Field nurseries tie up the crowns of standing trees before lifting them, and today two people do it from ladders. We are a small firm that builds machines to order for single nurseries, and we need a design for a tracked carrier that wraps a standing tree's crown in twine.

1. About six a year. This is a premium product: a stop in the lifting season costs the customer more than a dearer part.
2. It takes a tree from the side, with trunk and low branches up to 500 mm across. It ties crowns that are 850 mm across once gathered.
3. Twine goes on from 1 m to 3.8 m above ground, at 25 turns a minute or more.
4. Branches drag on the tying gear with up to 1.5 kN (150 kg).
5. The tree stands at least 1.8 m from the chassis at every height, straight ahead or up to 40° to either side.
6. Soft, wet ground with slopes to 7°, mean ground pressure up to 35 kPa, travel at 3 km/h.
7. Stowed: 6.2 m long, 1.8 m wide, 2.6 m high, 3,500 kg.
8. One operator on foot, by radio. Stops within reach on both sides of the carrier and at the tying gear; a lost signal stops everything.
9. Twine is sisal on 2 kg centre-pull spools, 170 mm in diameter and 196 mm long. Its ends are secured and cut with no hand near the tree.
10. Eight hours' work without refuelling or charging.
11. No load drops if a line bursts. Parked overnight, the tying gear doesn't hang on its drives.
12. We have saws, a plate laser, press brake, rolls, lathes, a boring mill, welding and a paint booth. Suppliers cast, forge, cut gears, harden, galvanise, mould rubber and plastics, make circuit boards, and sell hydraulics and running gear.

The designer's answer:

## What the tree asks of the machine

The tying gear must open on one side, close round the tree and climb it while twine circles the crown. With its wrist this head comes to about 250 kg, centred well behind the ring's middle; I count it as 200 kg at the ring's centre, and budget 75 kg for the link behind it and 85 kg for the boom. With 1.5 kN of drag, taken as a downward pull, the ring's centre carries about 3.46 kN. That load, up high and far forward, governs mast, slew and ballast.

## Getting the ring to 3.8 m from a 2.6 m machine

| Choice | Option | Result |
|---|---|---|
| Lift | Mast only | Can reach the height, but can't level the ring on a slope or change its reach |
| | Boom only | Needs 2.5 m of boom for the height; stowed at the same angle or flatter, the machine is at least 1 m longer, over 6.5 m |
| | **Mast and short boom** | 1.5 m of straight lift, then a 1.28 m boom; 5.6 m stowed |
| Twine drive | Toothed rim | Teeth must re-mesh after the rotor's gap, among sisal fibres |
| | One friction tyre | Loses the rotor for 62° of each turn |
| | **Two tyres, 100° apart** | One always bears |
| Twine's end | Knotter | Must reach in among the branches |
| | **Overwound turns, cutter holds the end** | Simple, but its hold must be proved |

The boom pivot is 2.06 m up with the lift down. With 1.5 m of lift, the boom at 60° and the link level, twine leaves at 4.23 m and the ring's centre is still 2.0 m ahead of the bumper.

## Mast, boom and slew

A 63 mm cylinder raises the middle stage 750 mm, and two leaf chains double that. At full reach the load moment about the mast is 3.46 × 3.05 + 0.74 × 1.86 + 0.83 × 0.97 = 12.7 kN m. Carriage rollers 567 mm apart turn this into 22 kN, or 11 kN each, against a 96 kN rating. With all 250 kg of head at the ring's centre it would be 14.2 kN m, or 12.5 kN each.

The boom is a welded box: two 150 × 8 sides and two 88 × 6 webs, with a section modulus of 123 cm³. The load beyond the boom cylinder's pin makes a moment of about 6.1 kN m there; even if the box took it all, without the link cylinder's share, it would see 50 MPa. Both cylinders pin to ears cut in one piece with the sides, so no lug pulls on a thin web.

| Axis | Needed | Available |
|---|---|---|
| Track, each | 9.7 kN to turn on the spot (friction 0.7, rolling 0.1); facing up 7°, 32.0 × sin 7° / 2 = 1.9 kN more, to be tested | 2,400 N m / 0.192 m = 12.5 kN |
| Slew | 12.7 × sin 7° = 1.5 kN m | 3.0 kN m |
| Lift, at carriage | under 9.4 kN (960 kg) | 25 kN |
| Boom at 60°, its shortest lever | 8.1 kN m | 13 kN m |
| Link, level | 5.2 kN m | 6.6 kN m |
| Levelling | 3.3 kN m, with the head as 200 kg at the ring's centre | 3.2 rated, 3.55 peak |
| Orbit | 2 × 75 N × 0.425 m, the crown's radius = 64 N m | 200 N m |

The 75 N twine pull is an estimate to be tested. Levelling has the thinnest margin: on that cautious sum it is just over its rated torque and 8 % under its peak, so it must be tested. But that is its torque at the ends of its range, with the link 35° up or 75° down. With the link level the cylinder has a lever of 114 mm, and 180 bar on 28.9 cm² pulls 52 kN: 0.9 × 52 × 0.114 = 5.3 kN m rated, so its 70 mm bore stays, but the angles at which 3.3 kN m exceeds its rating must be found and barred in the controller before release.

The slew turns ±50°, with rubber buffers at 53°, so hoses can cross in slack loops without a rotary joint. Sideways at the ring, at full reach on the level, the drive moves against 3.0 / 3.05 = 1 kN at most, so the operator must not swing the head against a full branch drag. The buyer must say whether branches pull that hard sideways; if so, the slew drive must give 1.5 × 3.05 + 1.5 = 6.1 kN m on 7°.

Four ballast plates of 65 mm, 467 kg together, hang behind the chassis. Five of 40 mm would let the ring take only 1.25 kN at full lift and reach facing 7° downhill, half of the 2.5 kN that tips the machine there. The 108 kg more bring 1.06 kN × 1.91 m = 2.0 kN m about the tracks' front end, or 0.6 kN at the ring's lever of 3.38 m, so (2.5 + 0.6) / 2 = 1.55 kN is allowed. At full reach on the level the weight acts 1.1 m ahead of the tracks' rear end; facing uphill, drawing in and slewing the head takes 0.18 m of that and the slope 0.17 m, which leaves 0.75 m. Still heavier plates would press too hard on the ground.

## A ring with a mouth

The frame is a rigid C. Sixteen flanged rollers carry a C-shaped rotor whose gap is 583 mm at its inner edge. Parked in line with the mouth, it lets the tree in. Drawn back, the gathering arms leave a free circle of about 950 mm. Jaws close with 0.9 kN m, or 0.69 kN at tips 1.31 m away.

One rotor end is unsupported while it crosses the mouth. I therefore close the rotor into an aluminium box and put 6.5 mm ramps under both ends, which lift them onto the next roller. At 200 N m one tyre must pass 274 N at the 730 mm band. With 420 N of squeeze that takes a friction of 0.65, so the band's track must be masked when the rotor is painted. The twine's 64 N m take 0.21; test that on a wet band.

Two scissor cutters hang inside the frame. Shut, each holds a twine's end against a rubber cleat until two close turns bind it to the tree. At the top, the head comes back down in two close turns that bind the twine, and then the cutters grip and shear it.

## Six a year: weld it, don't cast it

Six machines don't repay patterns or dies. Plates are laser cut, welded in jigs, and bored or faced afterwards where pins and bearings sit.

| Pieces | Material | Process and what it asks |
|---|---|---|
| Chassis, mast, carriage, boom, link, head root | S355 | Laser or saw, weld; bores finished in line after welding |
| Ring frame, tanks, ballast, legs, canisters | S235, DC01 | Laser, saw, rolls, brake; ballast bought flame cut, its holes drilled |
| Covers | DC01, S235 | Laser; flat, or folded with square bends |
| Bosses and spacers | S355 | Turned from thick tube, bored or reamed after welding |
| Hinge pins, and cylinder pins with keepers | 42CrMo4 | Turned, induction hardened, ground |
| Hinge bushes | Phosphor bronze | Turned, pressed in after painting |
| Rotor | Aluminium 5052, its bolt sleeves 6061 | Laser, ramps milled, rolled, welded |
| Guide shoes, rollers, hose pulleys | Acetal | Cut or turned |
| Cutter levers | 450 HB wear plate | Laser, reamed for bushes |

Bought: rubber tracks, travel drives, idlers and track rollers; diesel, pump, valves and cylinders; slewing ring, mast bearings, controller and safety relay.

## Power, hoses and stops

An 18.5 kW diesel drives a 66 l/min pump. Full travel speed takes 64 l/min. The fuel tank holds about 46 l between its outlet and its sight glass; at full power, 18.5 kW × 0.25 kg/kWh / 0.84 kg/l = 5.5 l/h, that is 8.3 h. The pump's limiter takes no more than 15 kW.

Mast hoses bend to 90 mm, so the pulley grooves have a radius of 110 mm. Valve blocks on carriage and link leave only pressure, return and one cable to pass the link joint.

Four stop buttons, two on the carrier and two on the head, and the head's two pull-cord switches share two channels with the radio receiver. A stop cuts fuel and valves, and the track and slew brakes close. Load-holding valves sit on the cylinders.

## Building and servicing it

The chassis is welded, then its slewing seat is faced. Running gear, slew drive, engine and tanks follow. The mast goes on with its slewing ring; middle stage and carriage are lowered in from above. Boom, link and wrist are pinned on. The head is built on a bench, where roller height and tyre squeeze are set, and bolts on by a flange. A hatch in the turntable reaches the pinion; hinge pins have grease nipples; a spool changes behind two wing nuts.

## Check against the brief

| Need | Verdict |
|---|---|
| 1 Six a year, premium | Processes suit the volume; not costed. The life of wearing parts, on which stops in the season depend, has still to be worked out |
| 2 Tree 500 mm, crown 850 mm | Met: 583 and about 950 mm |
| 3 Twine 1 to 3.8 m; 25 turns/min | Met: 0.72 to 4.23 m; 30 |
| 4, 6 Full 1.5 kN on 7° | Not shown: only 0.05 kN to spare at full lift and reach facing downhill: 1.55 kN allowed. With the lift down, 1.8 kN. Sideways the slew drive can't move against 1.5 kN; the buyer must say whether it has to. Estimates, to be tested, as is the levelling torque. The guard that the head still needs must stay within 10 kg, or this is missed. The head's own strength under the drag needs a sum before release |
| 5 Reach 1.8 m, 40° | Met: with twine at 3.8 m, the tree's axis can be 2.5 m away straight ahead and 2.1 m at 40°; the slew turns 50° |
| 6 Pressure, speed | Pressure not shown, with almost nothing to spare on an estimated mass: (32.0 + 1.5) kN / 0.96 m² = 34.9 kPa; if the first one is heavier, it needs wider tracks. Speed met: 3.4 km/h with lift down and ring low and unloaded |
| 7 Size | Met: 5.59 × 1.61 × 2.32 m |
| 7 Mass | 3,260 kg estimated, 7 % under the limit and so not yet proved: 3,100 kg of pieces, and about 160 kg of oil, fuel, hoses and cables; weigh the first one |
| 8 Stops | Met on the carrier and for loss of signal; the head's two buttons are within reach only while the head is low, so a pull-cord switch sits under each, on the same leg. Its cord ends 55 mm below the canisters, so that it is within reach whenever they are. It is 106 mm long and hangs 133 mm outside the canisters' path, so it can't reach the rotor, nor the tracks; with the head stowed it ends 0.56 m above the ground. At full lift cord and canisters are both out of reach, and only the carrier's buttons and the radio stop the head. That stays open until the buyer, still to be asked, says whether they will do there |
| 9 Spools; ends | Spools fit; hold of the overwound turns to be tested |
| 10 Eight hours | 8.3 h estimated at full power; fuel use to be tested |
| 11 Burst line; parking | Met: valves on cylinders; head stands on four legs, on loose 50 mm boards (not in the model yet) that end short of the pull cords, whose handles hang 35 mm lower than the feet |
| 12 Workshop | Met, but for grinding the pins, which the hardener must be asked to do, and flame cutting the ballast, which a steel dealer must |

Trade-offs I accept:

- The controller stops lifting, reaching, slewing and travel at half the tipping load. With the lift up the tracks only creep, and on more than 3° they lock.
- Canisters pass the orbit motors at 28 mm, room for a finger. So the rotor runs only while a key is held, and is meant to stop in 0.2 s. That doesn't save a bystander's hand, so a fixed sheet guard must hang from the frame between canisters and motors and run on round the whole frame, or hands get in past its ends; its clearance and weight, and the room to change spools from below it, have to be worked out; the tipping load leaves it 10 kg. The model below doesn't have this guard yet, and it must be in it before it is released.
- Of the drives, a heavier head would overload the levelling cylinder first, at the ends of its range; but 10 kg more already use up what tipping load and ground pressure leave.

design.py (build123d, millimetres) builds the pieces and their assembly, and ends with product, the parts list, where each made piece names the folder of its shop programs. Its other words: bodies: what moves as one, the first standing still; joins: how the copies of a body hold; joints: a tree, each at 0 in the pose drawn; stops: copies that meet at the end of a range; loops: pins that close a linkage; couples: gears, screws, belts and cables; cables: drawn only; order: each copy with the way it comes from, and how far; show: about six seconds of the product at work; bends: pressed aside as the other moves; carries: the load of its use; yearly: how many are made in a year; spec: the ratings, loads, sizes and flows of such a product; drives: what moves each axis; tools: tool points with their payload. Part 1 of 7:

FILE: design.py
"""Tracked tree-tying carrier: a diesel-hydraulic crawler whose mast and boom lift a twine ring over a tree's crown.

x points to the rear, the machine's left is -y. Of a pair, copy 1 is the left one.
"""

import math
from collections import namedtuple
from functools import cache

from build123d import *


SIDES = (-1, 1)
UP, DOWN, FRONT, REAR, LEFT, RIGHT = (0, 0, 1), (0, 0, -1), (-1, 0, 0), (1, 0, 0), (0, -1, 0), (0, 1, 0)
STANDING = (Align.CENTER, Align.CENTER, Align.MIN)
HANGING = (Align.CENTER, Align.CENTER, Align.MAX)
Fold = namedtuple("Fold", "plane path t width")  # folded sheet: the middle line of its section, its thickness and its width
Ram = namedtuple("Ram", "bore rod tube pin eye closed stroke fork")  # hydraulic cylinder


def polar(r, degrees, at=(0, 0)):
    return at[0] + r * math.cos(math.radians(degrees)), at[1] + r * math.sin(math.radians(degrees))


def circle_of(r, count, start=0):
    return [polar(r, start + k * 360 / count) for k in range(count)]


def grid(xs, ys):
    return [(x, y) for x in xs for y in ys]


def both(size):
    return -size, size


# ---------------------------------------------------------------- fasteners and fits
PITCH = {3: 0.5, 4: 0.7, 5: 0.8, 6: 1, 8: 1.25, 10: 1.5, 12: 1.75, 16: 2, 20: 2.5, 33: 2, 42: 2}
CLEAR = {3: 3.4, 4: 4.5, 5: 5.5, 6: 6.6, 8: 9, 10: 11, 12: 13.5, 16: 17.5, 20: 22}
HEX_HEAD = {5: (8, 3.5), 6: (10, 4), 8: (13, 5.3), 10: (16, 6.4), 12: (18, 7.5), 16: (24, 10), 20: (30, 12.5)}  # ISO 4017: flats, height
NUT_HEIGHT = {5: 4.7, 8: 6.8, 10: 8.4, 12: 10.8, 16: 14.8}  # ISO 4032
CAP_HEAD = {3: (5.5, 2.5), 4: (7, 3), 5: (8.5, 4), 6: (10, 5), 8: (13, 6), 10: (16, 8), 12: (18, 10)}  # ISO 4762: head, key
BUTTON_HEAD = {4: (7.6, 2.5), 5: (9.5, 3), 6: (10.5, 4)}  # ISO 7380: head, key
CIRCLIP = {12: (11.5, 1), 20: (19, 1.2), 30: (28.6, 1.5)}  # DIN 471: groove, thickness
CIRCLIP_GRAMS = {12: 0.496, 20: 1.308, 30: 3.158}
CIRCLIP_FORM = {12: (3.3, 1.8, 1.7, 3.3), 20: (4, 2.6, 2, 3.6), 30: (5, 3.5, 2, 4.2)}  # lug, back, plier hole, gap
RUN_FIT, EYE_FIT, PRESS_FIT = 0.08, 0.1, 0.09  # on the diameter of hinge pins, cylinder pins and bushes
BUSH_CLOSES, END_PLAY = 0.06, 0.8  # a bush's bore shrinks by this as it is pressed in; between a circlip and its welded lug
KEYWAY, KEY_FIT, EDGE_THREAD = 3.3, 0.06, 16  # depth and play (D10) of a keyway in its hub, depth of M8 in a plate's edge
LEAD_IN = 0.5  # at both mouths of a pin's hole
WELD_GAP = 0.4  # a cut hole is this much wider than what is welded into it
UNION = {4: 14, 6: 17, 8: 19, 10: 22, 12: 27}  # hose DN: flats of its union nut to ISO 8434-1 (6L, 8L, 10L, 12L, 15L)
UNION_L = 18

# ---------------------------------------------------------------- undercarriage
TRACK_Y, TRACK_W, TRACK_LINKS, SPROCKET_TEETH, TRACK_PITCH = 550, 300, 84, 23, 52.5
WHEEL_X, WHEEL_Z = 800, 250
BELT_IN, BELT_OUT, GUIDE_LUG = 190, 228, 28
BEAM_T, BEAM_GAP, BEAM_FRONT, BEAM_LOW, BEAM_TOP, BEAM_HUMP = 12, 156, -880, 140, 340, 405
BEAM_IN, BEAM_OUT = TRACK_Y - BEAM_GAP / 2, TRACK_Y + BEAM_GAP / 2
BEAM_ROOF, BEAM_ROOF_T = (-840, 200), 10  # it runs on at both sides of the idler, and braces the side plates in turns
IDLER_SLOT = (340, 96, 45)  # in the roof: length, width and corners; it leaves the idler 120 to recoil
ROLLER_R, ROLLER_SHIM = 65, 1  # a shim at each end fills what welding and paint leave of the gap
ROLLER_L = BEAM_GAP - 2 * ROLLER_SHIM
ROLLERS = [*((x, WHEEL_Z - BELT_IN + ROLLER_R) for x in (-480, -160, 160, 480)), (300, WHEEL_Z + BELT_IN - ROLLER_R)]
BULKHEADS, BULKHEAD_H, TENSIONER_BOLT_Y = (-94, 566), 130, 45
YOKE_H, GUIDE_BAR, GUIDE_BAR_X = 80, (540, 25, 15), -600  # the bars pass over the first roller, and rib the side plates back to the cross tube
GREASE_WINDOW = (-135, 245)
GUARD_T, GUARD_X, GUARD_BOLTS = 5, (-20, 660), grid((60, 400), (170, 300))
GUARD_RIB, GUARD_RIB_X, GUARD_RIB_Z = (16, 180, 8), (96, 276, 456), 245
DRIVE_PILOT, DRIVE_BOLTS = 165, circle_of(96, 9)  # travel drive: frame side
HOUSING_R, HOUSING_T = 118, 8  # a tube round the travel motor boxes the beam's inner plate to the chassis web
HUB_PILOT, SPROCKET_BOLTS, SPROCKET_T = 204, circle_of(115, 9), 25  # travel drive: sprocket side
CROSS_TUBE, CROSS_TUBE_X = (160, 160, 6), (-280, 400)
WEB_Y, WEB_T, WEB_LOW, WEB_FRONT, WEB_REAR = 324, 12, 165, -1000, 925
SLEW_RIBS, SLEW_RIB_LOW = (-985, -545), 350
BUMPER, BUMPER_AT, BUMPER_L, BUMPER_ARM_T = (80, 80, 5), (-1110, 175), 1400, 15
BUMPER_BOLTS = [(-960, 205), (-880, 205), (-920, 285)]
BALLAST, BALLAST_COUNT, BALLAST_Z, REAR_PLATE_T = (680, 340, 65), 4, 420, 20
BALLAST_BOLTS = grid(both(230), both(100))
DECK_Z, DECK_T, DECK_Y, DECK_X, DECK_NOSE = 610, 15, 575, (-440, 900), (-1080, 370)
DECK_HOSE_HOLE, DECK_CABLE_HOLE, EARTH_AT = (10, 0), (815, -175), (255, -170)
DECK_HOSE_WINDOW, DECK_CABLE_WINDOW, TRIM = (80, 380, 30), (40, 110, 15), (2.5, 6)  # edge trim: wall and lip

# ---------------------------------------------------------------- housing
TANK_X, TANK_Y, TANK_TOP, TANK_T, TANK_FLOOR_T = (-400, -40), (300, 575), 1350, 3, 5
TANK_L, TANK_W, TANK_H = TANK_X[1] - TANK_X[0], TANK_Y[1] - TANK_Y[0], TANK_TOP - DECK_Z - 2 * TANK_FLOOR_T
TANK_SHELL = Fold(Plane.XY, [(s * (TANK_L - TANK_T) / 2, y) for s, y in ((-1, TANK_W / 2 - TANK_T), (-1, (TANK_T - TANK_W) / 2), (1, (TANK_T - TANK_W) / 2), (1, TANK_W / 2 - TANK_T))], TANK_T, TANK_H)
TANK_BOLTS, FILLER_SCREWS = grid(both(TANK_L / 2 + 20), (-55, 80)), circle_of(36, 3, 90)
GAUGE_Z, SUCTION_Z, RETURN_Z, SOCKET_D, SOCKET_L = 1180, 700, 1050, 60, 24
PORT, SUCTION_PORT, SEAL_CONE = 33, 42, (2.4, 3.1, 15)  # M33 x 2 and M42 x 2 to ISO 6149-1; the O-ring's housing: wider by, deep, degrees
ELBOW, COCK_L, DRAIN_AT = (42, 38), 120, (0, 68)
CLEANING_HOLE, COVER_D, COVER_SCREWS, GASKET_T, GASKET_GAP = 180, 236, circle_of(105, 6), 2, 1.6
SHEET, HOOD_X, HOOD_TOP, HOOD_TUBE = 2, (160, 900), 1400, (40, 40, 5)
POST_X, POST_Y = (HOOD_X[0] + 20, HOOD_X[1] - SHEET - 20), DECK_Y - SHEET - 20
RAIL_Z = HOOD_TOP - SHEET - 20
POST_H, HOOD_MID = RAIL_Z - 20 - DECK_Z, sum(POST_X) / 2
PANEL_SCREW_Z, PANEL_Z, ROOF_SCREW_X = (680, 980, 1280), (615, 1340), (-280, 0, 280)
ROOF = Fold(Plane.YZ, [(s * (DECK_Y + 1), z) for s, z in ((-1, -54), (-1, 0), (1, 0), (1, -54))], SHEET, HOOD_X[1] - HOOD_X[0])
PILLAR_X, WALL_Y, PILLAR_W, PILLAR_TOP, PILLAR_T = 60, 545, 196, 1348, 3
PILLAR = Fold(Plane.YZ, [(s * y, z) for s in SIDES for y, z in [(DECK_Y, DECK_Z + PILLAR_T / 2), *grid((WALL_Y - PILLAR_T / 2,), (DECK_Z + PILLAR_T / 2, PILLAR_TOP - PILLAR_T / 2))][::-s]], PILLAR_T, PILLAR_W)
PILLAR_SCREWS = grid(both(60), both(DECK_Y - 11))
BONNET_X, BONNET_SEAM, BONNET_SCREW_Y = -340, -15, both(250)
LID_X, LID_SCREW_Y, LID_NOTCH = (BONNET_X + 25, BONNET_SEAM), (40, 260), (170, 370, 40)  # two lids part round the hoses
LID_NUTS = grid(LID_X, [s * y for s in SIDES for y in LID_SCREW_Y])
BONNET = Fold(Plane.XZ, [(BONNET_X - 32, DECK_Z + 1), (BONNET_X, DECK_Z + 1), (BONNET_X, PILLAR_TOP - 1), (BONNET_X + 42, PILLAR_TOP - 1)], SHEET, 2 * TANK_Y[0] - 4)
BONNET_FOOT, BONNET_HOLE = BONNET_X - 20, (-170, 0)
PANEL_AT, PANEL_SCREWS, STOP_AT, ISOLATOR_AT = (PILLAR_X, 1075), both(60), (100, 790), (PILLAR_X, 1075)
HANDLE_AT, HANDLE_L, HANDLE_OUT, HANDLE_D, HANDLE_BEND, HANDLE_LEAN, HANDLE_THREAD = (PILLAR_X, 1240), 180, 55, 14, 22, 50, 12
HANDLE_PATH = [(s * HANDLE_L / 2, z) for s in SIDES for z in (0, HANDLE_OUT)[::-s]]
LAMP_X, LAMP_Z, LAMP_STUD, LAMP_COLLAR, CASE_AT, CASE_SCREWS = 460, 1374, 57, (18, 2 * SHEET), (785, 965), both(120)
CRANK, ENGINE_FEET, MOUNT_H = (450, 820), grid((250, 650), (-70, 270)), 50
PUMP_Y, PUMP_PILOT, PUMP_BOLT_X = -210, 101.6, 73  # SAE B two-bolt flange
EXHAUST_AT, PIPE_OUT = (640, 220), 36
COOLER_Y, COOLER_BOLTS = 480, grid((228, 672), (450, 505))
COOLER = (400, 80, 640)
DUCT_X, DUCT_TOP, DUCT_FOOT, SEAL = 194, 634, 28, (8, 7, 6, 1.5)  # the duct leads all hot air to the outlet; its seals: width, bulb, grip, squeeze
DUCT_GAP = DECK_Y - SHEET - COOLER_Y - COOLER[1] / 2
DUCT = Fold(Plane.XZ, [(DUCT_X + DUCT_FOOT, SHEET / 2), (DUCT_X, SHEET / 2), (DUCT_X, DUCT_TOP), (0, DUCT_TOP)], SHEET, DUCT_GAP - 2 * (SEAL[1] - SEAL[3]))
DUCT_Y, DUCT_SCREWS = DECK_Y - SHEET - DUCT_GAP / 2, grid(both(DUCT_X + 17), (0,))
BANK_X, BANK_SECTIONS, BANK_BOLTS = -220, (-100, -50, 0, 50, 100), grid(both(55), both(185))
BATTERY_AT, BATTERY, BATTERY_BOLT_Y, BATTERY_FRAME_T = (795, 130), (175, 278, 190), 162, 8  # EN 50342 L3 case
POLE, POLE_SCREW, POLE_AT, ANTENNA_AT = (18, 20), (-19, 8, 10), (-60, 110), (780, -155)  # the plus pole
BATTERY_STRAP = Fold(Plane.YZ, [(s * y, z) for s in SIDES for y, z in [(BATTERY_BOLT_Y + 14, BATTERY_FRAME_T + 1.5), (BATTERY[1] / 2 + 4, BATTERY_FRAME_T + 1.5), (BATTERY[1] / 2 + 4, BATTERY[2] + 1.5)][::-s]], 3, 40)
FILTER_AT, FILTER_BOLT_Y, FILTER_PORT, FILTER_PLATE = (800, 390), both(62), 50, (150, 10)  # it hangs above oil level and cooler, so that a change drains neither
STAND_X, STAND_T, CABINET_AT, CABINET = 716, 8, (-270, 990), (340, 440, 120)
STAND_TOP, STAND_RAIL_X = RAIL_Z + 10, STAND_X + (STAND_T + HOOD_TUBE[0]) / 2  # the stand is welded to the deck and to a rail of the hood
CABINET_BOLTS, PLATE_SCREWS, PLATE_Z, PLATE_T = grid(both(140), both(235)), grid(both(140), both(190)), 12, 5
CONTROLLER_AT, CONTROLLER_SCREWS = (-35, 100), grid(both(90), both(45))
RECEIVER_AT, RECEIVER_SCREWS = (115, 60), grid((0,), both(65))
SAFETY_AT, SAFETY_SCREWS, TILT_AT = (117, -92), grid((0,), both(55)), (-108, -14)
BOARD, BOARD_AT, BOARD_SCREWS, STANDOFF_H = (160, 100, 1.6), (0, -90), grid((-74, 0, 74), both(44)), 10
LOWER_PLUGS, UPPER_PLUGS = (-55, -45, -14, 14, 34, 56), (-45, 54)  # plus, minus, stop buttons, lamps; controller, receiver
SUPPLY_PLUG_Y = -23  # the battery's wires are crimped deep in their long plug
SAFETY_PLUGS = ((-40, 14), (61, 15))  # the safety relay's contacts and its stop channels
HEAD_STOP_PLUG = (13, -17)  # the head's stop buttons
GLAND_PITCH, GLAND_L = 32, 20
GLANDS = [((k - (count - 1) / 2) * GLAND_PITCH, z) for count, z in ((6, 55), (9, 95)) for k in range(count)]  # to the board, to the controller

# ---------------------------------------------------------------- slew
SLEW_X, SLEW_MODULE, RING_TEETH, PINION_TEETH, RING_H = -750, 5, 100, 18, 56
PINION_X = SLEW_X + SLEW_MODULE * (RING_TEETH + PINION_TEETH) / 2
RING_BOLT_R = (170, 222)
RING_INNER_BOLTS, RING_OUTER_BOLTS = (circle_of(r, 12, 15) for r in RING_BOLT_R)
DECK_CLAMPS, TABLE_CLAMPS = ([polar(r, a) for a in (60, 120, 240, 300)] for r in RING_BOLT_R)  # M6 screws draw each seat down while it is welded and faced
SAE_A_PILOT, SAE_A_BOLT = 82.55, 53.2  # orbital motors: SAE A two-bolt flange
PINION_Z, PINION_W, PINION_BORE, PINION_HUB, SLEW_BACKLASH = 625, 34, 32, (60, 16), 0.25
HATCH, HATCH_SCREWS, RING_ACCESS = (110, 150, 25), grid((0,), both(88)), circle_of(222, 4, 45)  # over the pinion, and under the outer ring's screws
RING_SEAT, DECK_SEAT, TABLE_SEAT, PILOT_FIT = (5, 10), (260, 300, 400), (368, 392, 470), 0.1  # faced after welding: seat and spigot heights; bore, spigot, outside
RING_Z = DECK_Z + RING_SEAT[0]
TABLE_Z, TABLE_T, TABLE_R, GEAR_GUARD_R, GEAR_GUARD_H = RING_Z + RING_H + RING_SEAT[0], 20, 385, 380, 54
SLEW_RANGE, SLEW_STOP, STOP_R, STOP_PLATE, BUFFER, BUFFER_Z = 50, 53, 310, (70, 58, 20), (50, 30), 640  # a lug meets a buffer 3 degrees past each end of the range
MAST_Z = TABLE_Z + TABLE_T

# ---------------------------------------------------------------- mast, middle stage and carriage (x from the slew axis)
LIFT = 750  # of the middle stage; the chains double it at the carriage
OUTER, OUTER_Y, OUTER_TOP = (180, 70, 8), 240, 2080
MIDDLE, MIDDLE_Y, MIDDLE_Z = (130, 60, 14), 215, (712, 2160)
SHOE, SHOE_Z, SHOE_Y, SHOE_SHIM = (36, 80, 15), (762, 2018), 189, 1.8  # pads in steel frames, on shims that take up rolling, welding and wear
SHOE_FRAME, POCKET_H, HOLDER_H, HOLDER_BOLTS = (52, 8), 100, 124, both(51)
COLLAR_T, COLLAR_FRONT, COLLAR_SIDE, COLLAR_TIE = 20, -130, 295, (225, 305)  # it holds the channels shut at the upper shoes
STRAP, STRAPS = (170, 30, 8), ((0, 1655), (45, 1115), (225, 945))  # flat bars that stiffen the uprights and the foot tube
FOOT_TUBE, FOOT_TUBE_Z = (100, 100, 6), 910
RAM_X, LUG_RISE = 140, 55
ANCHOR_Z, ANCHOR_T, BACK_TIE_Z, BACK_TIE = 1900, 15, (1400, 1830), (140, 10)
STAY, STAY_Y, STAY_X = (42, 3), 205, (285, 150)
PULLEY_X, PULLEY_R, PULLEY_RIM, HOSE_Y = 350, 110, 13, (42, -14, -42, 14)
HOSE_SHELF_Z, HOSE_X, SHELF_WINDOW = 1470, PULLEY_X + PULLEY_R + 11, (36, 360, 12)
FEED_Y, MAST_LINES, U_TUBE = (118, 164, -126), (22, 22, 14), 15  # pressure, return and trunk cable come down through the shelf here, and turn up to the pulleys
U_TUBE_ENDS = (30, 70)  # the tubes' unions lie at least 46 apart, and at two heights
HOSE_BAR_D, HOSE_BAR_X, HOSE_BAR_Y, HOSE_BAR_RISE, HOSE_BAR_BEND = 20, (130, 250, 600), 205, 22, 40
SADDLE_R, SADDLE_T, SADDLE_L, SADDLE_ARC = 100, 3, 360, 240  # on the hose bar, so that no hose kinks; its edges turn in, away from the hoses
LOOP_X, LOOP_LEAN, LOOP_Z, LOOP_R = 360, 220, 1500, 100  # the slack for the slew hangs over the hood and leans to the right
CROWN_Z, CROWN_T, CROWN_Y = 2040, 20, 161
STAGE_TIE, STAGE_TIE_Z = (160, 8), (795, 1450, CROWN_Z - 60)
SHEAVE_AT, SHEAVE_R, CHAIN_Y, CROWN_CHEEK_Y, CROWN_LUG_Y, LUG_T = (90, 2185), 65, 95, 69.5, 120.5, 15
CHAIN_REAR, CHAIN_FRONT = SHEAVE_AT[0] + SHEAVE_R, SHEAVE_AT[0] - SHEAVE_R
CARRIAGE_Y, CARRIAGE_T, CARRIAGE_X, CARRIAGE_TOP = 144, 12, (-300, 50), 2200
MAST_ROLLER, SPIGOT, SEAT = (101.2, 28, 33), (40, 8), (96, 17.5)  # combined bearing: diameter, width, height over its flange; spigot; flange
SEAT_SCREWS = circle_of(36, 4, 45)
MAST_ROLLER_Z = (MIDDLE_Z[0] + MAST_ROLLER[0] / 2, 1330)
CARRIAGE_TRAVEL = LIFT + 8  # the cylinder ends its stroke before the upper rollers meet their stop screws
STOP_Z = MAST_ROLLER_Z[1] + MAST_ROLLER[0] / 2 + CARRIAGE_TRAVEL + 6
CHAIN_BAR_Z, SHELF_Z, ANCHOR_L, ANCHOR_LIFT = 800, 1040, 80, 28  # two nuts set each chain's length
RAM_TUBE, RAM_TUBE_Z, BOOM_LUG_RISE = (120, 120, 8), 1730, 70
APRON, APRON_Z, APRON_WINDOW = (400, 860, 6), 1190, (250, 530, 1065)
APRON_TAB_Z, APRON_TAB_Y, APRON_BOLT_Z = (785, 975, 1595), 225, 1410  # tabs along the right edge take hose ties; the bolt blanks a fixing point
LADDER = Fold(Plane.XY, [(-43, 0), (-43, 48), (43, 48), (43, 0)], 4, 1150)
LADDER_AT, LADDER_SLOTS, LADDER_PITCH, LADDER_BAR = (-210, 1425), 22, 50, 175
MANIFOLD_X, MANIFOLD_BODY, MANIFOLD_SCREWS, MANIFOLD_INLET = -215, (110, 170, 140), grid(both(43), both(102)), 80
MANIFOLD_ROWS, MANIFOLD_PORTS = both(25), (-66, -22, 22, 66)  # front row: pressure and return to the head, and the boom; rear row: trunk, link, sensors

# ---------------------------------------------------------------- boom, outer link and wrist
BOOM_AT, BOOM_L, BOOM_ANGLE, BOOM_RANGE = (-1080, 2060), 1280, -35, (-20, 95)  # low enough to stand the head on its legs
BOOM_H, BOOM_W, BOOM_SIDE_T, BOOM_WEB_T = 140, 88, 8, 6
BOOM_RAM_X, LINK_RAM_X = -1060, -614
BOOM_EAR_R, BOOM_EAR_FILLET, BOOM_EAR_RAMP = 42, 35, (170, 100)  # both cylinders are pinned to ears of the side plates; length and radius of the run-out toward the tip
BOOM_COVER = Fold(Plane.YZ, [(s * (BOOM_W / 2 + BOOM_SIDE_T + 1), z) for s, z in ((-1, 51), (-1, 155), (1, 155), (1, 51))], SHEET, 460)  # no deeper than wide
BOOM_COVER_X, BOOM_COVER_SCREWS = -170, grid((-110, -360), (58,))
BOOM_SENSOR_AT, BOOM_CLAMPS = (-260, -15), ((-720, 20), (-920, 20))
LINK_L, LINK_ANGLE, LINK_RANGE, LINK_Y, CHEEK_T = 500, -20, (-75, 15), 71, 12
LINK_NOSE, LINK_EAR, LINK_FOOT = polar(LINK_L, 180 - LINK_ANGLE), polar(200, 95), (-70, 138)
LINK_WEB, LINK_WEB_AT = (310, 8), (-285, 38)
BOX_AT, BOX_Y, BOX_POSTS, BOX_SCREWS = (-280, -96), 115, ((-215, -78), (-305, -111)), grid(both(48), both(133))
BOX_COVER = Fold(Plane.XY, [(-72, -90), (-72, -113), (72, -113), (72, 0)], SHEET, 290)
BOX_HOSES, BOX_PITCH, BOX_PORTS, BOX_FRONT = (10, 6, 6, 4, 8, 8, 8), 34, (30, 68), -58  # DN of each section from the bottom: orbit, arms, cutters, jaws, levelling
BOX_FEEDS, BOX_ELBOW = (22, 50, 94), (-28, 50, 36)  # trunk, pressure and return come in at the top, through elbows that point to the rear, clear of the cover's edge: x, rise and reach
LINK_SENSOR_AT = (-110, 10)
WRIST_Y, WRIST_HORN, LEVEL_RANGE = 96, polar(125, 119), (-55, 55)
FLANGE, FLANGE_Z, FLANGE_BOLTS, FLANGE_DOWELS = (250, 20), 965, grid(both(55), (-95, -32, 32, 95)), grid((0,), both(80))  # tool flange
DOWEL_HOLES = (12.03, 11.97)  # the 12 m6 dowels slide into the wrist's flange and are pressed into the head's
BUSH = {50: (60, 45, 75, 5), 40: (50, 35, 64, 4), 30: (38, 30, 50, 3.5)}  # pin: seat, length, flange, its thickness
KEEPER_T, KEEPER_REACH = 8, {50: 56, 40: 48, 35: 42, 30: 38, 20: 32}
SENSOR_SCREWS, END_WASHER = both(30), (40, 4)

# ---------------------------------------------------------------- head (x and angles from the ring's centre, 0 at the rear)
HEAD_X, RING_R, RING_END, RING_WALL = -3540, (615, 805), 140, 3
RING_FLOOR, RING_TOP, SKIRT_Z = (892, 896), (918, 921), (835, 932)
ROOT_T, ROOT_GAP, ROOT_Y, ROOT_NOTCH = 8, 130, 280, 35
ROOT_RIB_Y, ROOT_RIB_T = 240, 15  # the ribs anchor all four cylinders
ROOT_LOW = RING_TOP[1] + ROOT_T
ROOT_MID, ROOT_TOP = ROOT_LOW + ROOT_GAP / 2, ROOT_LOW + ROOT_GAP + ROOT_T
LEG, LEG_ANGLES, LEG_Z, LEG_FOOT = (50, 50, 3), (-116, 116, -25, 25), (601, 920), (70, 6)
ROTOR_R, ROTOR_Z, ROTOR_GAP, ROTOR_ANGLE, BAND_R, BAND_T, BAND_Z = (665, 745), (868, 878), 26, 15, 730, 4, 812
INNER_BAND_R, BOX_END, ROTOR_SLEEVE = 680, 31, (16, 3.5)  # ring, bands and floor close to a box, so the end that crosses the mouth droops by less than 3
RAMP_H, RAMP_ANGLE = 6.5, 7  # under both ends of the ring: it lifts them onto the next roller
GUIDE_R, GUIDE_FLANGE, GUIDE_CONE, GUIDE_PLAY = 22, (34, 8), (5, 3.5), 0.5
POST_D, POST_COLLAR, POST_SHIM, POST_SLEEVE, POST_THREAD = 16, (32, 3.5), 1, (36, 22), 18  # each post is set to the rotor: by 3 mm in its sleeve, and in height by shims
INNER_GUIDES, OUTER_GUIDES = (15, 50, 92, 134), (8, 64, 100, 135)
GUIDE_Z = sum(ROTOR_Z) / 2
WHEEL_ANGLE, WHEEL_R, WHEEL_SQUEEZE, WHEEL_LOW, WHEEL_W, WHEEL_HUB = 50, 100, 5, 812, 50, 35  # the tyre presses with 420 N at 3.5 bar
WHEEL_AT = BAND_R + WHEEL_R - WHEEL_SQUEEZE
MOTOR_Z, MOTOR_SHELF_T, MOTOR_SHELF_Y, WHEEL_WINDOW = 794, 12, 120, (8.5, 872)
SHELF_RAIL_W, SHELF_BOLT_X, SHELF_SET = 30, (-15, 45), 6  # the shelf slides on its slots to set the squeeze, with the tyre let down
SHELF_BOLT_Y = MOTOR_SHELF_Y + (ROOT_T + SHELF_RAIL_W) / 2
NIP_R, NIP_T, WHEEL_HOOD_X, WHEEL_HOOD_H = BAND_R + 6, 3, 114, 56  # plate, hood and lid shut each tyre in, up to 6 from the rotor
SHELF_RAIL_Z, WHEEL_HOOD_Y = MOTOR_Z + MOTOR_SHELF_T + NIP_T, MOTOR_SHELF_Y - (ROOT_T + SHEET) / 2 - 0.2
WHEEL_HOOD = Fold(Plane.XY, [(-98, WHEEL_HOOD_Y), (WHEEL_HOOD_X, WHEEL_HOOD_Y), (WHEEL_HOOD_X, 0)], SHEET, WHEEL_HOOD_H)
WHEEL_HOOD_SCREWS = grid((-5, 27), (WHEEL_HOOD_H / 2,))
STOP_BOX, STOP_BOX_Z, STOP_BOX_SCREWS = (68, 53, 4), 866, grid((0,), both(41))  # one on each rear leg: side, height, flange
PULL_SWITCH, PULL_DROP = (40, 50), 166  # one under each stop box, below the orbit's hoses: width and depth
PULL_CORD = ((4, -34, -100), (16, -100, -140))  # cord and handle: diameter, top and end; too short to reach the rotor
PARK_SENSOR, SENSOR_GAP, PARK_MARK = (34, 852), 5, (1.5, 836)  # each sensor sees a notch in the band when the gap lies at the mouth
CAN_D, CAN_L, CAN_T, CAN_R, CAN_Z, CAN_ANGLES = 176, 200, 1.5, 660, 715, both(94)  # they pass the motors at 28
CAN_BACK_T, LID_LUG_R, LID_LUG_ANGLE, LID_EAR, SPOOL = 4, 100, 120, 12, (170, 50, 196)  # the lid faces away from the brake; the twine is drawn from the spool's core
HANGER, HANGER_R, HANGER_Y = (28, 20), 702, both(60)
BRAKE_LEAD, BRAKE_POST, BRAKE_Z, ROTOR_BOLT_R, ROTOR_BOLT_Y = 17, (60, 110, 20), 770, 705, both(11)
EYE_Z, EYE_X, EYE_D, BRAKE_HUB = 720, both(15), 14, (11, 14)  # the twine goes out through one eyelet, between the discs round their hub, and in to the tree through the other
BRAKE_SPRING = dict(wire=2, outer=16, active_coils=5, free_length=27, fitted_length=19)  # 100 N on the twine: the discs hold 45 N, which hub and last eyelet raise to 75 N
TWINE_POST, TWINE_POST_LOW, KNIFE_Z, KNIFE_SCREWS = (40, 40, 3), 640, 660, both(9)
# Two scissor cutters hang inside the ring. Shut, each holds the end of one twine against a rubber cleat, and the running twines pass under it. Once two turns have bound
# that end to the tree, the cutter lets it go. After the last turns it opens, and its lever hangs across the twine's way; the rotor draws the twine up into the throat,
# and the lever grips the spool's side of it, and then shears the tree's side off on the knife
CUTTER_ANGLES, CUTTER_R, CUTTER_Z, CUTTER_T, CUTTER_LEAD, CUTTER_SWING = (-120, 52), 545, 812, 6, 80, 48
CUTTER_HALF, CUTTER_RAIL, CUTTER_POST_W = 150, (-8, 38), 25
CLEAT_T, CLEAT_X, CLEAT_TOP, CLEAT_SQUEEZE, CUTTER_KNIFE_Y = 10, (48, 74), 7, 3, 23
LEVER_T, LEVER_SHIM, LEVER_HUB, LEVER_THROAT, LEVER_L = 8, 1.8, 18, (50, -14), 220  # the lever passes 0.2 from the knife
CUTTER_CRANK, CUTTER_BASE, CUTTER_BUSH = polar(60, 90 + CUTTER_SWING / 2), (186, 55), (12, 14, 8)
JAW_AT, JAW, JAW_Z, JAW_LENGTHS, JAW_HEADINGS, JAW_RANGE = (660, 390), (50, 70, 3), 975, (540, 565, 520), (135, 180, 225), (-20, 15)
JAW_KNEE = polar(JAW_LENGTHS[0], JAW_HEADINGS[0])
JAW_BEND = polar(JAW_LENGTHS[1], JAW_HEADINGS[1], JAW_KNEE)
JAW_TIP = polar(JAW_LENGTHS[2], JAW_HEADINGS[2], JAW_BEND)
JAW_START, JAW_EAR, JAW_CHEEK_T, HUB_D, HUB_L = 45, 315, 6, 56, 122
HORN, HORN_L, HORN_FLARE, HORN_RISE, HORN_TIP_L = (34, 3), 150, 12, 14, 40
ARM_AT, ARM_TUBE, ARM_RANGE, ARM_LEVEL = (530, 130), (48, 6), (0, 45), 30  # closed, they stay 67 from the ring's axis
ARM_HEADING, ARM_START, ARM_STRAIGHT, ARM_R, ARM_ARC, ARM_LEVER = 120, 45, 90, 520, 85, polar(85, -7)
EAR_T, EAR_RISE, FORK_RISE, ARM_FORK, ROOT_WINDOW = 20, 52, 45, 10, (100, 44, 16)  # the lever's fork follows 10 degrees of the arm's bend
JAW_RAM_AT, ARM_RAM_AT = (595, ROOT_RIB_Y + ROOT_RIB_T + FORK_RISE), (RING_R[1] - ROOT_T - EAR_RISE, -156.5)  # the cylinders' stroke ends are the limits of jaws and arms
EAR_BUSH, EAR_R = (20, 23, 20), 22  # wrapped bush at each rod's end
HEAD_SENSOR_X, ARM_HOSE_Y, ROOT_LEADS = 660, 180, grid((715,), both(93))  # the leads of the arm cylinders' sensors pass the root's top
CUTTER_HOSE_X = 575  # the cutters' hoses go down through the root here

# ---------------------------------------------------------------- cylinders, 180 bar
LIFT_RAM = Ram(63, 35, 75, 30, 35, 970, LIFT, False)
BOOM_RAM = Ram(80, 45, 95, 35, 46, 790, 560, False)
LINK_RAM = Ram(70, 35, 80, 35, 46, 520, 295, False)
LEVEL_RAM = Ram(70, 35, 80, 35, 46, 395, 210, False)
HEAD_RAM = Ram(40, 25, 50, 20, 42, 305, 65, True)
CUTTER_RAM = Ram(20, 12, 30, 12, 22, 161, 50, True)
LUG_Y, BOOM_LUG_T = (LIFT_RAM.eye + 1 + LUG_T) / 2, 20
BOOM_LUG_Y = (BOOM_RAM.eye + 1 + BOOM_LUG_T) / 2
LUG_SPAN, BOOM_LUG_SPAN = 2 * LUG_Y + LUG_T, 2 * BOOM_LUG_Y + BOOM_LUG_T
LINK_SPAN, WRIST_SPAN, CARRIAGE_SPAN, SHEAVE_SPAN = 2 * LINK_Y + CHEEK_T, 2 * WRIST_Y + CHEEK_T, 2 * CARRIAGE_Y + CARRIAGE_T, 2 * CROWN_LUG_Y + LUG_T
PULLEY_SPAN, BOOM_SPAN, ROOT_SPAN = 2 * CROWN_CHEEK_Y + LUG_T, BOOM_W + 2 * BOOM_SIDE_T, ROOT_GAP + 2 * ROOT_T
HEAD_PIN_L, BASE_PIN_L = ROOT_SPAN - 0.5, ROOT_SPAN - 17


# ================================================================ outlines that several pieces share
def wrap(*corners):
    """The outline drawn tight round corners (x, y) and circles (x, y, r), anticlockwise. A negative r is a hollow."""
    corners = [(*c, 0)[:3] for c in corners]
    ways = [math.atan2(b[1] - a[1], b[0] - a[0]) + math.asin((a[2] - b[2]) / math.dist(a[:2], b[:2])) for a, b in zip(corners, corners[1:] + corners[:1])]
    on = lambda c, way: Vector(c[0] + c[2] * math.sin(way), c[1] - c[2] * math.cos(way))
    edges = []
    for k, c in enumerate(corners):
        if c[2]:
            sweep = math.copysign((math.copysign(1, c[2]) * (ways[k] - ways[k - 1])) % math.tau, c[2])
            edges.append(Edge.make_three_point_arc(on(c, ways[k - 1]), on(c, ways[k - 1] + sweep / 2), on(c, ways[k])))
        edges.append(Edge.make_line(on(c, ways[k]), on(corners[(k + 1) % len(corners)], ways[k])))
    return Face(Wire(edges))


def sector(r0, r1, a0, a1):
    """Part of a ring, from angle a0 to a1."""
    arc = lambda r, a, b: Edge.make_three_point_arc(polar(r, a), polar(r, (a + b) / 2), polar(r, b))
    return Face(Wire([arc(r1, a0, a1), Edge.make_line(polar(r1, a1), polar(r0, a1)), arc(r0, a1, a0), Edge.make_line(polar(r0, a0), polar(r1, a0))]))


def bend_radius(fold):
    return fold.t * (1 if fold.t < 3 else 1.5)


def fold_section(fold):
    """The section of a sheet with square bends."""
    points, t, r = [Vector(p) for p in fold.path], fold.t, bend_radius(fold)
    ways = [(b - a).normalized() for a, b in zip(points, points[1:])]
    edge = lambda p, way, s: tuple(p + Vector(way.Y, -way.X) * (s * t / 2))[:2]
    bends = [(*tuple(p + (b - a) * (r + t / 2))[:2], a.cross(b).Z > 0) for p, a, b in zip(points[1:], ways, ways[1:])]
    right, left = ([(x, y, r + t if turn == side else -r) for x, y, turn in bends] for side in (True, False))
    return wrap(edge(points[0], ways[0], 1), *right, edge(points[-1], ways[-1], 1), edge(points[-1], ways[-1], -1), *left[::-1], edge(points[0], ways[0], -1))


def gear_outline(module, teeth, backlash):
    """Involute teeth of 20 degrees, one of them on +x; below the base circle the flank runs into the hob's fillet."""
    pitch, alpha = module * teeth / 2, math.radians(20)
    base, tip, root = pitch * math.cos(alpha), pitch + module, pitch - 1.25 * module
    inv = lambda r: math.sqrt((r / base) ** 2 - 1) - math.acos(base / r)
    half = lambda r: math.degrees((math.pi * module / 4 - backlash / 2) / pitch + inv(pitch) - inv(max(r, base)))
    low, spread = max(root, base), math.degrees(0.36 * module / root) * (root < base)
    flank = [low, (low + pitch) / 2, pitch, (pitch + tip) / 2, tip]
    edges = []
    for k in range(teeth):
        a, step = k * 360 / teeth, 360 / teeth
        rise, fall = [polar(r, a - half(r)) for r in flank], [polar(r, a + half(r)) for r in flank[::-1]]
        foot, toe = polar(root, a + half(root) + spread), polar(root, a + step - half(root) - spread)
        edges += [Edge.make_three_point_arc(*rise[:3]), Edge.make_three_point_arc(*rise[2:]), Edge.make_three_point_arc(rise[-1], polar(tip, a), fall[0])]
        edges += [Edge.make_three_point_arc(*fall[:3]), Edge.make_three_point_arc(*fall[2:]), Edge.make_three_point_arc(foot, polar(root, a + step / 2), toe)]
        if spread:
            waist, out = root + module / 4, half(root) + spread / 5
            edges += [Edge.make_three_point_arc(fall[-1], polar(waist, a + out), foot), Edge.make_three_point_arc(toe, polar(waist, a + step - out), polar(low, a + step - half(low)))]
    return Face(Wire(edges))


def mid(t, plane=Plane.XY):
    """The plane from which a plate t thick lies evenly about the given one."""
    return plane.offset(-t / 2)


def holes(d, points):
    with Locations(*points):
        Circle(d / 2, mode=Mode.SUBTRACT)


def lead_in(*sizes):
    chamfer([e for e in edges().filter_by(GeomType.CIRCLE) if e.is_closed and round(2 * e.radius, 2) in sizes], LEAD_IN)


def window(w, h, r, *points):
    with Locations(*points):
        RectangleRounded(w, h, r, mode=Mode.SUBTRACT)


def block(x0, x1, y0, y1, z0, z1, mode=Mode.ADD):
    with Locations(((x0 + x1) / 2, (y0 + y1) / 2, (z0 + z1) / 2)):
        Box(abs(x1 - x0), abs(y1 - y0), abs(z1 - z0), mode=mode)


def rod(d, start, way, length, mode=Mode.ADD):
    with Locations(Plane(origin=start, z_dir=way).location):
        Cylinder(d / 2, length, align=STANDING, mode=mode)


def bore(d, start, way, length):
    rod(d, start, way, length, Mode.SUBTRACT)


def drilled(d, start, way, depth):
    """A blind hole that ends in the drill's point."""
    bore(d, start, way, depth)
    with Locations(Plane(origin=start, z_dir=way).offset(depth).location):
        Cone(d / 2, 0, 0.3 * d, align=STANDING, mode=Mode.SUBTRACT)


def tapped(d, start, way, depth):
    drilled(round(d - PITCH[d] + 0.01, 1), start, way, depth + 3 * PITCH[d])
    bore(d, start, way, depth)


def box_section(w, h, wall):
    """Hollow section to EN 10219."""
    RectangleRounded(w, h, 2 * wall)
    RectangleRounded(w - 2 * wall, h - 2 * wall, wall, mode=Mode.SUBTRACT)


def mitre(z, degrees, keep):
    """A saw cut through the axis at z, which rises along x."""
    split(bisect_by=Plane(origin=(0, 0, z), z_dir=(-math.sin(math.radians(degrees)), 0, math.cos(math.radians(degrees)))), keep=keep)


def turned(*profile):
    """A piece turned about z from its half section (r, z)."""
    with BuildPart() as piece:
        with BuildSketch(Plane.XZ):
            Polygon(*profile, align=None)
        revolve(axis=Axis.Z)
    return piece.part


def sleeve(outside, inside, length, edge=1):
    """The half section of a chamfered sleeve that stands on z = 0."""
    a, b = inside / 2, outside / 2
    return (a + edge, 0), (b - edge, 0), (b, edge), (b, length - edge), (b - edge, length), (a + edge, length), (a, length - edge), (a, edge)


def tube_length(section, length):
    with BuildPart() as tube:
        with BuildSketch(mid(length)):
            box_section(*section)
        extrude(amount=length)
    return tube.part


def plain_plate(w, h, t):
    with BuildPart() as plate:
        with BuildSketch(mid(t)):
            Rectangle(w, h)
        extrude(amount=t)
    return plate.part


def lug(base, rise, r, pin, t, keeper_reach=0):
    """An eye about the origin whose foot lies at y = -rise."""
    with BuildPart() as eye:
        with BuildSketch(mid(t)):
            add(wrap((-base / 2, -rise), (base / 2, -rise), (0, 0, r)))
            holes(pin, [(0, 0)])
            if keeper_reach:
                holes(8, [(0, -keeper_reach)])
        extrude(amount=t)
        lead_in(pin)
    return eye.part


# ================================================================ standard parts
def shank(d, length):
    add(turned((0, 0), (0, -length), (d / 2 - 0.6, -length), (d / 2, 0.6 - length), (d / 2, 0)))


def hexagon(flats, z, height):
    with BuildPart() as head:
        with BuildSketch(Plane.XY.offset(z)):
            RegularPolygon(flats / 2, 6, major_radius=False)
        extrude(amount=height)
        edge = 0.062 * flats
        add(turned((0, z), (flats / 2, z), (0.58 * flats, z + edge), (0.58 * flats, z + height - edge), (flats / 2, z + height), (0, z + height)), mode=Mode.INTERSECT)
    return head.part


def hex_socket(key, top, depth):
    add(Solid.extrude(Face(Wire.make_polygon([(*p, top) for p in circle_of(key / math.sqrt(3), 6)])), (0, 0, -depth)), mode=Mode.SUBTRACT)


@cache
def make_hex_bolt(d, length):
    with BuildPart() as bolt:
        add(hexagon(HEX_HEAD[d][0], 0, HEX_HEAD[d][1]))
        shank(d, length)
    return bolt.part


@cache
def make_cap_screw(d, length):
    head, key = CAP_HEAD[d]
    with BuildPart() as screw:
        Cylinder(head / 2, d, align=STANDING)
        chamfer(screw.edges().sort_by(Axis.Z)[-1], d / 10)
        shank(d, length)
        hex_socket(key, d, 0.55 * d)
    return screw.part


@cache
def make_button_screw(d, length):
    (head, key), h = BUTTON_HEAD[d], 0.55 * d
    with BuildPart() as screw:
        add(turned((0, 0), (head / 2, 0), (head / 2, 0.15 * h), (0.45 * head, 0.4 * h), (0.35 * head, 0.72 * h), (0.22 * head, h), (0, h)))
        shank(d, length)
        hex_socket(key, h, d / 3)
    return screw.part


@cache
def make_nut(d):
    with BuildPart() as nut:
        add(hexagon(HEX_HEAD[d][0], 0, NUT_HEIGHT[d]))
        Hole(d / 2)
    return nut.part


@cache
def make_lock_nut(d):
    flats, height = HEX_HEAD[d][0], NUT_HEIGHT[d]
    with BuildPart() as nut:
        add(hexagon(flats, 0, height))
        with Locations((0, 0, height)):
            Cone(0.47 * flats, 0.4 * flats, 0.3 * d, align=STANDING)
        Hole(d / 2)
    return nut.part


@cache
def make_wing_nut():  # M8
    with BuildPart() as nut:
        Cone(8, 6.4, 10.4, align=STANDING)
        with BuildSketch(mid(3.2, Plane.XZ)):
            Polygon((-7, 3.7), (7, 3.7), (20, 14), (20, 18.4), (13.6, 20.8), (5, 10), (-5, 10), (-13.6, 20.8), (-20, 18.4), (-20, 14), align=None)
        extrude(amount=3.2)
        Hole(4)
    return nut.part


@cache
def make_washer(inside, outside, t):
    return turned((inside / 2, 0), (outside / 2, 0), (outside / 2, t), (inside / 2, t))


@cache
def make_clinch_nut():  # M6
    return turned((3, -0.9), (4.35, -0.9), (4.35, 0), (5.5, 0), (5.5, 4), (3, 4))


@cache
def make_dowel():  # 12 x 32
    return turned((0, 0), (4.8, 0), (6, 1.2), (6, 30.8), (4.8, 32), (0, 32))


@cache
def make_key(b, h, length):  # DIN 6885 A
    with BuildPart() as key:
        with BuildSketch():
            SlotOverall(length, b)
        extrude(amount=h)
        chamfer(key.faces().sort_by(Axis.Z)[0].edges() + key.faces().sort_by(Axis.Z)[-1].edges(), 0.5 if b > 8 else 0.3)
    return key.part


@cache
def make_circlip(d):
    (groove, t), (ear, back, hole, gap) = CIRCLIP[d], CIRCLIP_FORM[d]
    inner, across = groove / 2, gap / 2 + hole
    with BuildPart() as ring:
        with BuildSketch() as flat:
            with Locations((0, 0.2 * back)):
                Circle(inner + 0.8 * back)
            with Locations(*grid(both(across), (-0.6 * inner,))):
                Rectangle(2 * hole, inner + ear, align=(Align.CENTER, Align.MAX))
            Circle(inner + ear, mode=Mode.INTERSECT)
            Circle(inner, mode=Mode.SUBTRACT)
            Rectangle(gap, inner + 2 * ear, align=(Align.CENTER, Align.MAX), mode=Mode.SUBTRACT)
            fillet(flat.vertices(), 0.15 * back)
            holes(hole, grid(both(across), (-math.sqrt((inner + ear - hole) ** 2 - across**2),)))
        extrude(amount=t)
    return ring.part


@cache
def make_grease_nipple():  # DIN 71412 A, M8 x 1
    with BuildPart() as nipple:
        with BuildSketch():
            RegularPolygon(4.5, 6, major_radius=False, rotation=30)
        extrude(amount=3)
        add(turned((0, 3), (3, 3), (2.45, 4.4), (2.45, 5.8), (3.25, 6.8), (3.25, 7.9), (1.6, 10.5), (0, 10.5)))
        shank(8, 5.5)
        bore(2, (0, 0, 10.5), DOWN, 0.5)
        with Locations((0, 0, 9.6)):
            Sphere(0.9)
        bore(2.5, (0, 0, -5.5), UP, 8.5)
    return nipple.part


@cache
def make_bearing_inner():  # 6201
    return turned((6, 0), (9.2, 0), (9.2, 10), (6, 10))


@cache
def make_bearing_outer():  # 6201
    return turned((9.4, 0), (15.7, 0), (16, 0.3), (16, 9.7), (15.7, 10), (9.4, 10))


def union(dn, start, way):
    """A port's stud with its hose's union nut."""
    with Locations(Plane(origin=start, z_dir=way).location):
        add(hexagon(UNION[dn], 0, UNION_L))


@cache
def make_angle_sensor():
    with BuildPart() as sensor:
        with BuildSketch():
            RectangleRounded(76, 44, 6)
            holes(CLEAR[6], grid(SENSOR_SCREWS, (0,)))
        extrude(amount=6)
        with BuildSketch():
            RectangleRounded(44, 44, 6)
        extrude(amount=22)
        rod(14, (0, 22, 13), RIGHT, 16)  # keyed M12 plug
    return sensor.part


@cache
def make_edge_trim(w, h, r, t, half=False):
    """U-section that lines a window in a plate t thick; half: only its -y half."""
    wall, lip = TRIM
    with BuildPart() as trim:
        with BuildSketch(mid(t + 2 * wall)):
            RectangleRounded(w + 2 * lip, h + 2 * lip, r + lip)
            window(w - 2 * wall, h - 2 * wall, r - wall, (0, 0))
        extrude(amount=t + 2 * wall)
        with BuildSketch(mid(t)):
            Rectangle(2 * w, 2 * h)
            window(w, h, r, (0, 0))
        extrude(amount=t, mode=Mode.SUBTRACT)
        if half:
            split(bisect_by=Plane.XZ.offset(0.5), keep=Keep.TOP)
    return trim.part


def ram_end(ram, x, way):
    """The eye or fork at x; the cylinder lies toward way."""
    neck = ram_neck(ram)
    with BuildPart() as end:
        with BuildSketch(mid(ram.eye, Plane.XZ)):
            with Locations((x, 0)):
                Circle(ram.pin)
            with Locations((x + way * neck / 2, 0)):
                Rectangle(neck, 1.6 * ram.pin)
            holes(ram.pin + 0.1, [(x, 0)])
        extrude(amount=ram.eye)
        if ram.fork:
            block(x - way * neck, x + way * (ram.pin + 16), *both(ram.eye / 4), *both(neck), mode=Mode.SUBTRACT)
        else:  # the grease nipple of its bush
            rod(9, (x, 0, ram.pin - 1), UP, 4)
            rod(6.5, (x, 0, ram.pin + 3), UP, 6)
    return end.part


def ram_neck(ram):
    return ram.pin + (24 if ram.fork else 16)


def ram_ports(ram):
    """x of the two oil ports, and the height at which their hoses leave."""
    floor = ram_neck(ram) + ram.bore // 3
    return floor + 8, floor + ram.bore // 2 + ram.stroke - 8, ram.tube / 2 + 14


def ram_barrel(ram):
    neck, (rear_port, front_port, height) = ram_neck(ram), ram_ports(ram)
    front = ram.closed - neck - 6
    with BuildPart() as barrel:
        rod(ram.tube, (neck, 0, 0), REAR, front - neck)
        chamfer(barrel.edges().filter_by(GeomType.CIRCLE), 2)
        for x in (rear_port, front_port):  # port blocks with their load-holding valves
            block(x - 14, x + 14, -14, 14, ram.tube / 4, height + 13)
        bore(ram.bore, (rear_port - 8, 0, 0), REAR, ram.bore // 2 + ram.stroke)
        bore(ram.rod + 0.1, (front_port, 0, 0), REAR, front - front_port)
        add(ram_end(ram, 0, 1))
    return barrel.part


def ram_rod(ram):
    floor = ram_ports(ram)[0] - 8
    with BuildPart() as piston_rod:
        rod(ram.bore - 0.1, (floor, 0, 0), REAR, ram.bore // 2)
        rod(ram.rod, (floor, 0, 0), REAR, ram.closed - ram_neck(ram) + 2 - floor)
        add(ram_end(ram, ram.closed, -1))
    return piston_rod.part


make_cylinder_barrel, make_cylinder_rod = cache(ram_barrel), cache(ram_rod)


def orbital_motor(body, length, shaft):
    """An orbital motor below its SAE A flange at z = 0, the ports toward +x."""
    with BuildPart() as motor:
        with BuildSketch():
            add(wrap((0, -SAE_A_BOLT, 14), (48, 0, 1), (0, SAE_A_BOLT, 14), (-48, 0, 1)))
            Circle(47)
        extrude(amount=-16)
        rod(SAE_A_PILOT, (0, 0, 0), UP, 6)
        rod(76, (0, 0, -16), DOWN, 30)
        with BuildSketch(Plane.XY.offset(-46)):
            RectangleRounded(body, 80, 26)
        extrude(amount=46 - length)
        block(20, body / 2 + 12, -34, 34, -90, -50)  # port face, G 1/2
        add(turned((0, -44), (shaft / 2 + 8.1, -44), (shaft / 2 + 8.1, -19.9), (shaft / 2 + 0.05, -19.9), (shaft / 2 + 0.05, 6), (0, 6)), mode=Mode.SUBTRACT)
    return motor.part

def motor_shaft(d, shoulder, end, key, screw):
    """The keyed shaft of an orbital motor, with a collar at shoulder and a tapped end."""
    with BuildPart() as shaft:
        add(turned((0, -43.9), (d / 2 + 8, -43.9), (d / 2 + 8, -20), (d / 2, -20), (d / 2, 7), (d / 2 + 4, 7), (d / 2 + 4, shoulder), (d / 2 - 0.01, shoulder), (d / 2 - 0.01, end - 1), (d / 2 - 1, end), (0, end)))
        with BuildSketch(Plane.YZ.offset(d / 2 - key[3])):
            with Locations((0, (shoulder + end) / 2)):
                SlotOverall(key[2], key[0], rotation=90)
        extrude(amount=key[1], mode=Mode.SUBTRACT)
        bore(screw, (0, 0, end), DOWN, 22)
    return shaft.part


# ================================================================ pins and bushes
def hinge_pin_profile(d, span):
    r = (d - RUN_FIT) / 2
    return (0, 0), (r - 1, 0), (r, 2.5), (r, span), (r - 3, span), (r - 3, span + KEEPER_T + 3), (r - 4, span + KEEPER_T + 4), (0, span + KEEPER_T + 4)


def grease_depth(d, cheek):
    """From the pin's top to the room between its two bushes."""
    return KEEPER_T + 4 + cheek + BUSH[d][1] + BUSH[d][3] + 6


def hinge_pin(d, span, cheek):
    """A pin from z = 0 to span, with a spigot for its keeper and a grease way."""
    top = span + KEEPER_T + 4
    with BuildPart() as pin:
        add(turned(*hinge_pin_profile(d, span)))
        drilled(7, (0, 0, top), DOWN, grease_depth(d, cheek) + 3)
        bore(8, (0, 0, top), DOWN, 8)  # M8 x 1 for the nipple
        bore(4, (0, 0, top - grease_depth(d, cheek)), REAR, d)
    return pin.part


def flag_pin(d, span):
    """A cylinder's pin, which its keeper holds still: the cylinder's eye swings on it."""
    return turned(*hinge_pin_profile(d, span))


def keeper(d):
    """The flag that is welded to a hinge pin and screwed to the cheek."""
    with BuildPart() as flag:
        with BuildSketch():
            add(wrap((0, 0, d / 2 + 7), (KEEPER_REACH[d], 0, 14)))
            holes(d - 6 + WELD_GAP, [(0, 0)])
            holes(CLEAR[8], [(KEEPER_REACH[d], 0)])
        extrude(amount=KEEPER_T)
    return flag.part


def bush(d):
    """A flanged bronze bush; the flange's back lies on z = 0."""
    seat, length, flange, t = BUSH[d]
    r, a = (seat + PRESS_FIT) / 2, (d + BUSH_CLOSES) / 2
    return turned((a + 0.5, -length), (r - 0.5, -length), (r, 1.5 - length), (r, 0), (flange / 2, 0), (flange / 2, t - 0.5), (flange / 2 - 0.5, t), (a + 1, t), (a, t - 1), (a, 0.5 - length))


def clip_pin(d, span):
    """A headed pin; the head bears on z = 0, and the circlip lies under z = -span."""
    r, (groove, t) = (d - EYE_FIT) / 2, CIRCLIP[d]
    a, b, end = -span - END_PLAY, -span - END_PLAY - 0.1 - t, -span - 7
    return turned((0, 5), (0, end), (r - 1, end), (r, end + 1), (r, b), (groove / 2, b), (groove / 2, a), (r, a), (r, 0), (d / 2 + 4, 0), (d / 2 + 4, 4), (d / 2 + 3, 5))


@cache
def make_boom_pin():
    return hinge_pin(50, CARRIAGE_SPAN, CARRIAGE_T)


@cache
def make_link_pin():
    return hinge_pin(40, LINK_SPAN, CHEEK_T)


@cache
def make_wrist_pin():
    return hinge_pin(40, WRIST_SPAN, CHEEK_T)


@cache
def make_head_pin():
    return hinge_pin(30, HEAD_PIN_L, ROOT_T)


@cache
def make_keeper_50():
    return keeper(50)


@cache
def make_keeper_40():
    return keeper(40)


@cache
def make_keeper_35():
    return keeper(35)


@cache
def make_keeper_30():
    return keeper(30)


@cache
def make_keeper_20():
    return keeper(20)


@cache
def make_bush_50():
    return bush(50)


@cache
def make_bush_40():
    return bush(40)


@cache
def make_bush_30():
    return bush(30)


@cache
def make_boom_cylinder_pin():
    return flag_pin(35, BOOM_LUG_SPAN)


@cache
def make_ear_pin():
    return flag_pin(35, BOOM_SPAN)


@cache
def make_short_pin():
    return clip_pin(30, LUG_SPAN)


@cache
def make_pulley_pin():
    return clip_pin(30, PULLEY_SPAN)


@cache
def make_long_pin():
    return flag_pin(35, LINK_SPAN)


@cache
def make_horn_pin():
    return flag_pin(35, WRIST_SPAN)


@cache
def make_sheave_pin():
    return clip_pin(30, SHEAVE_SPAN)
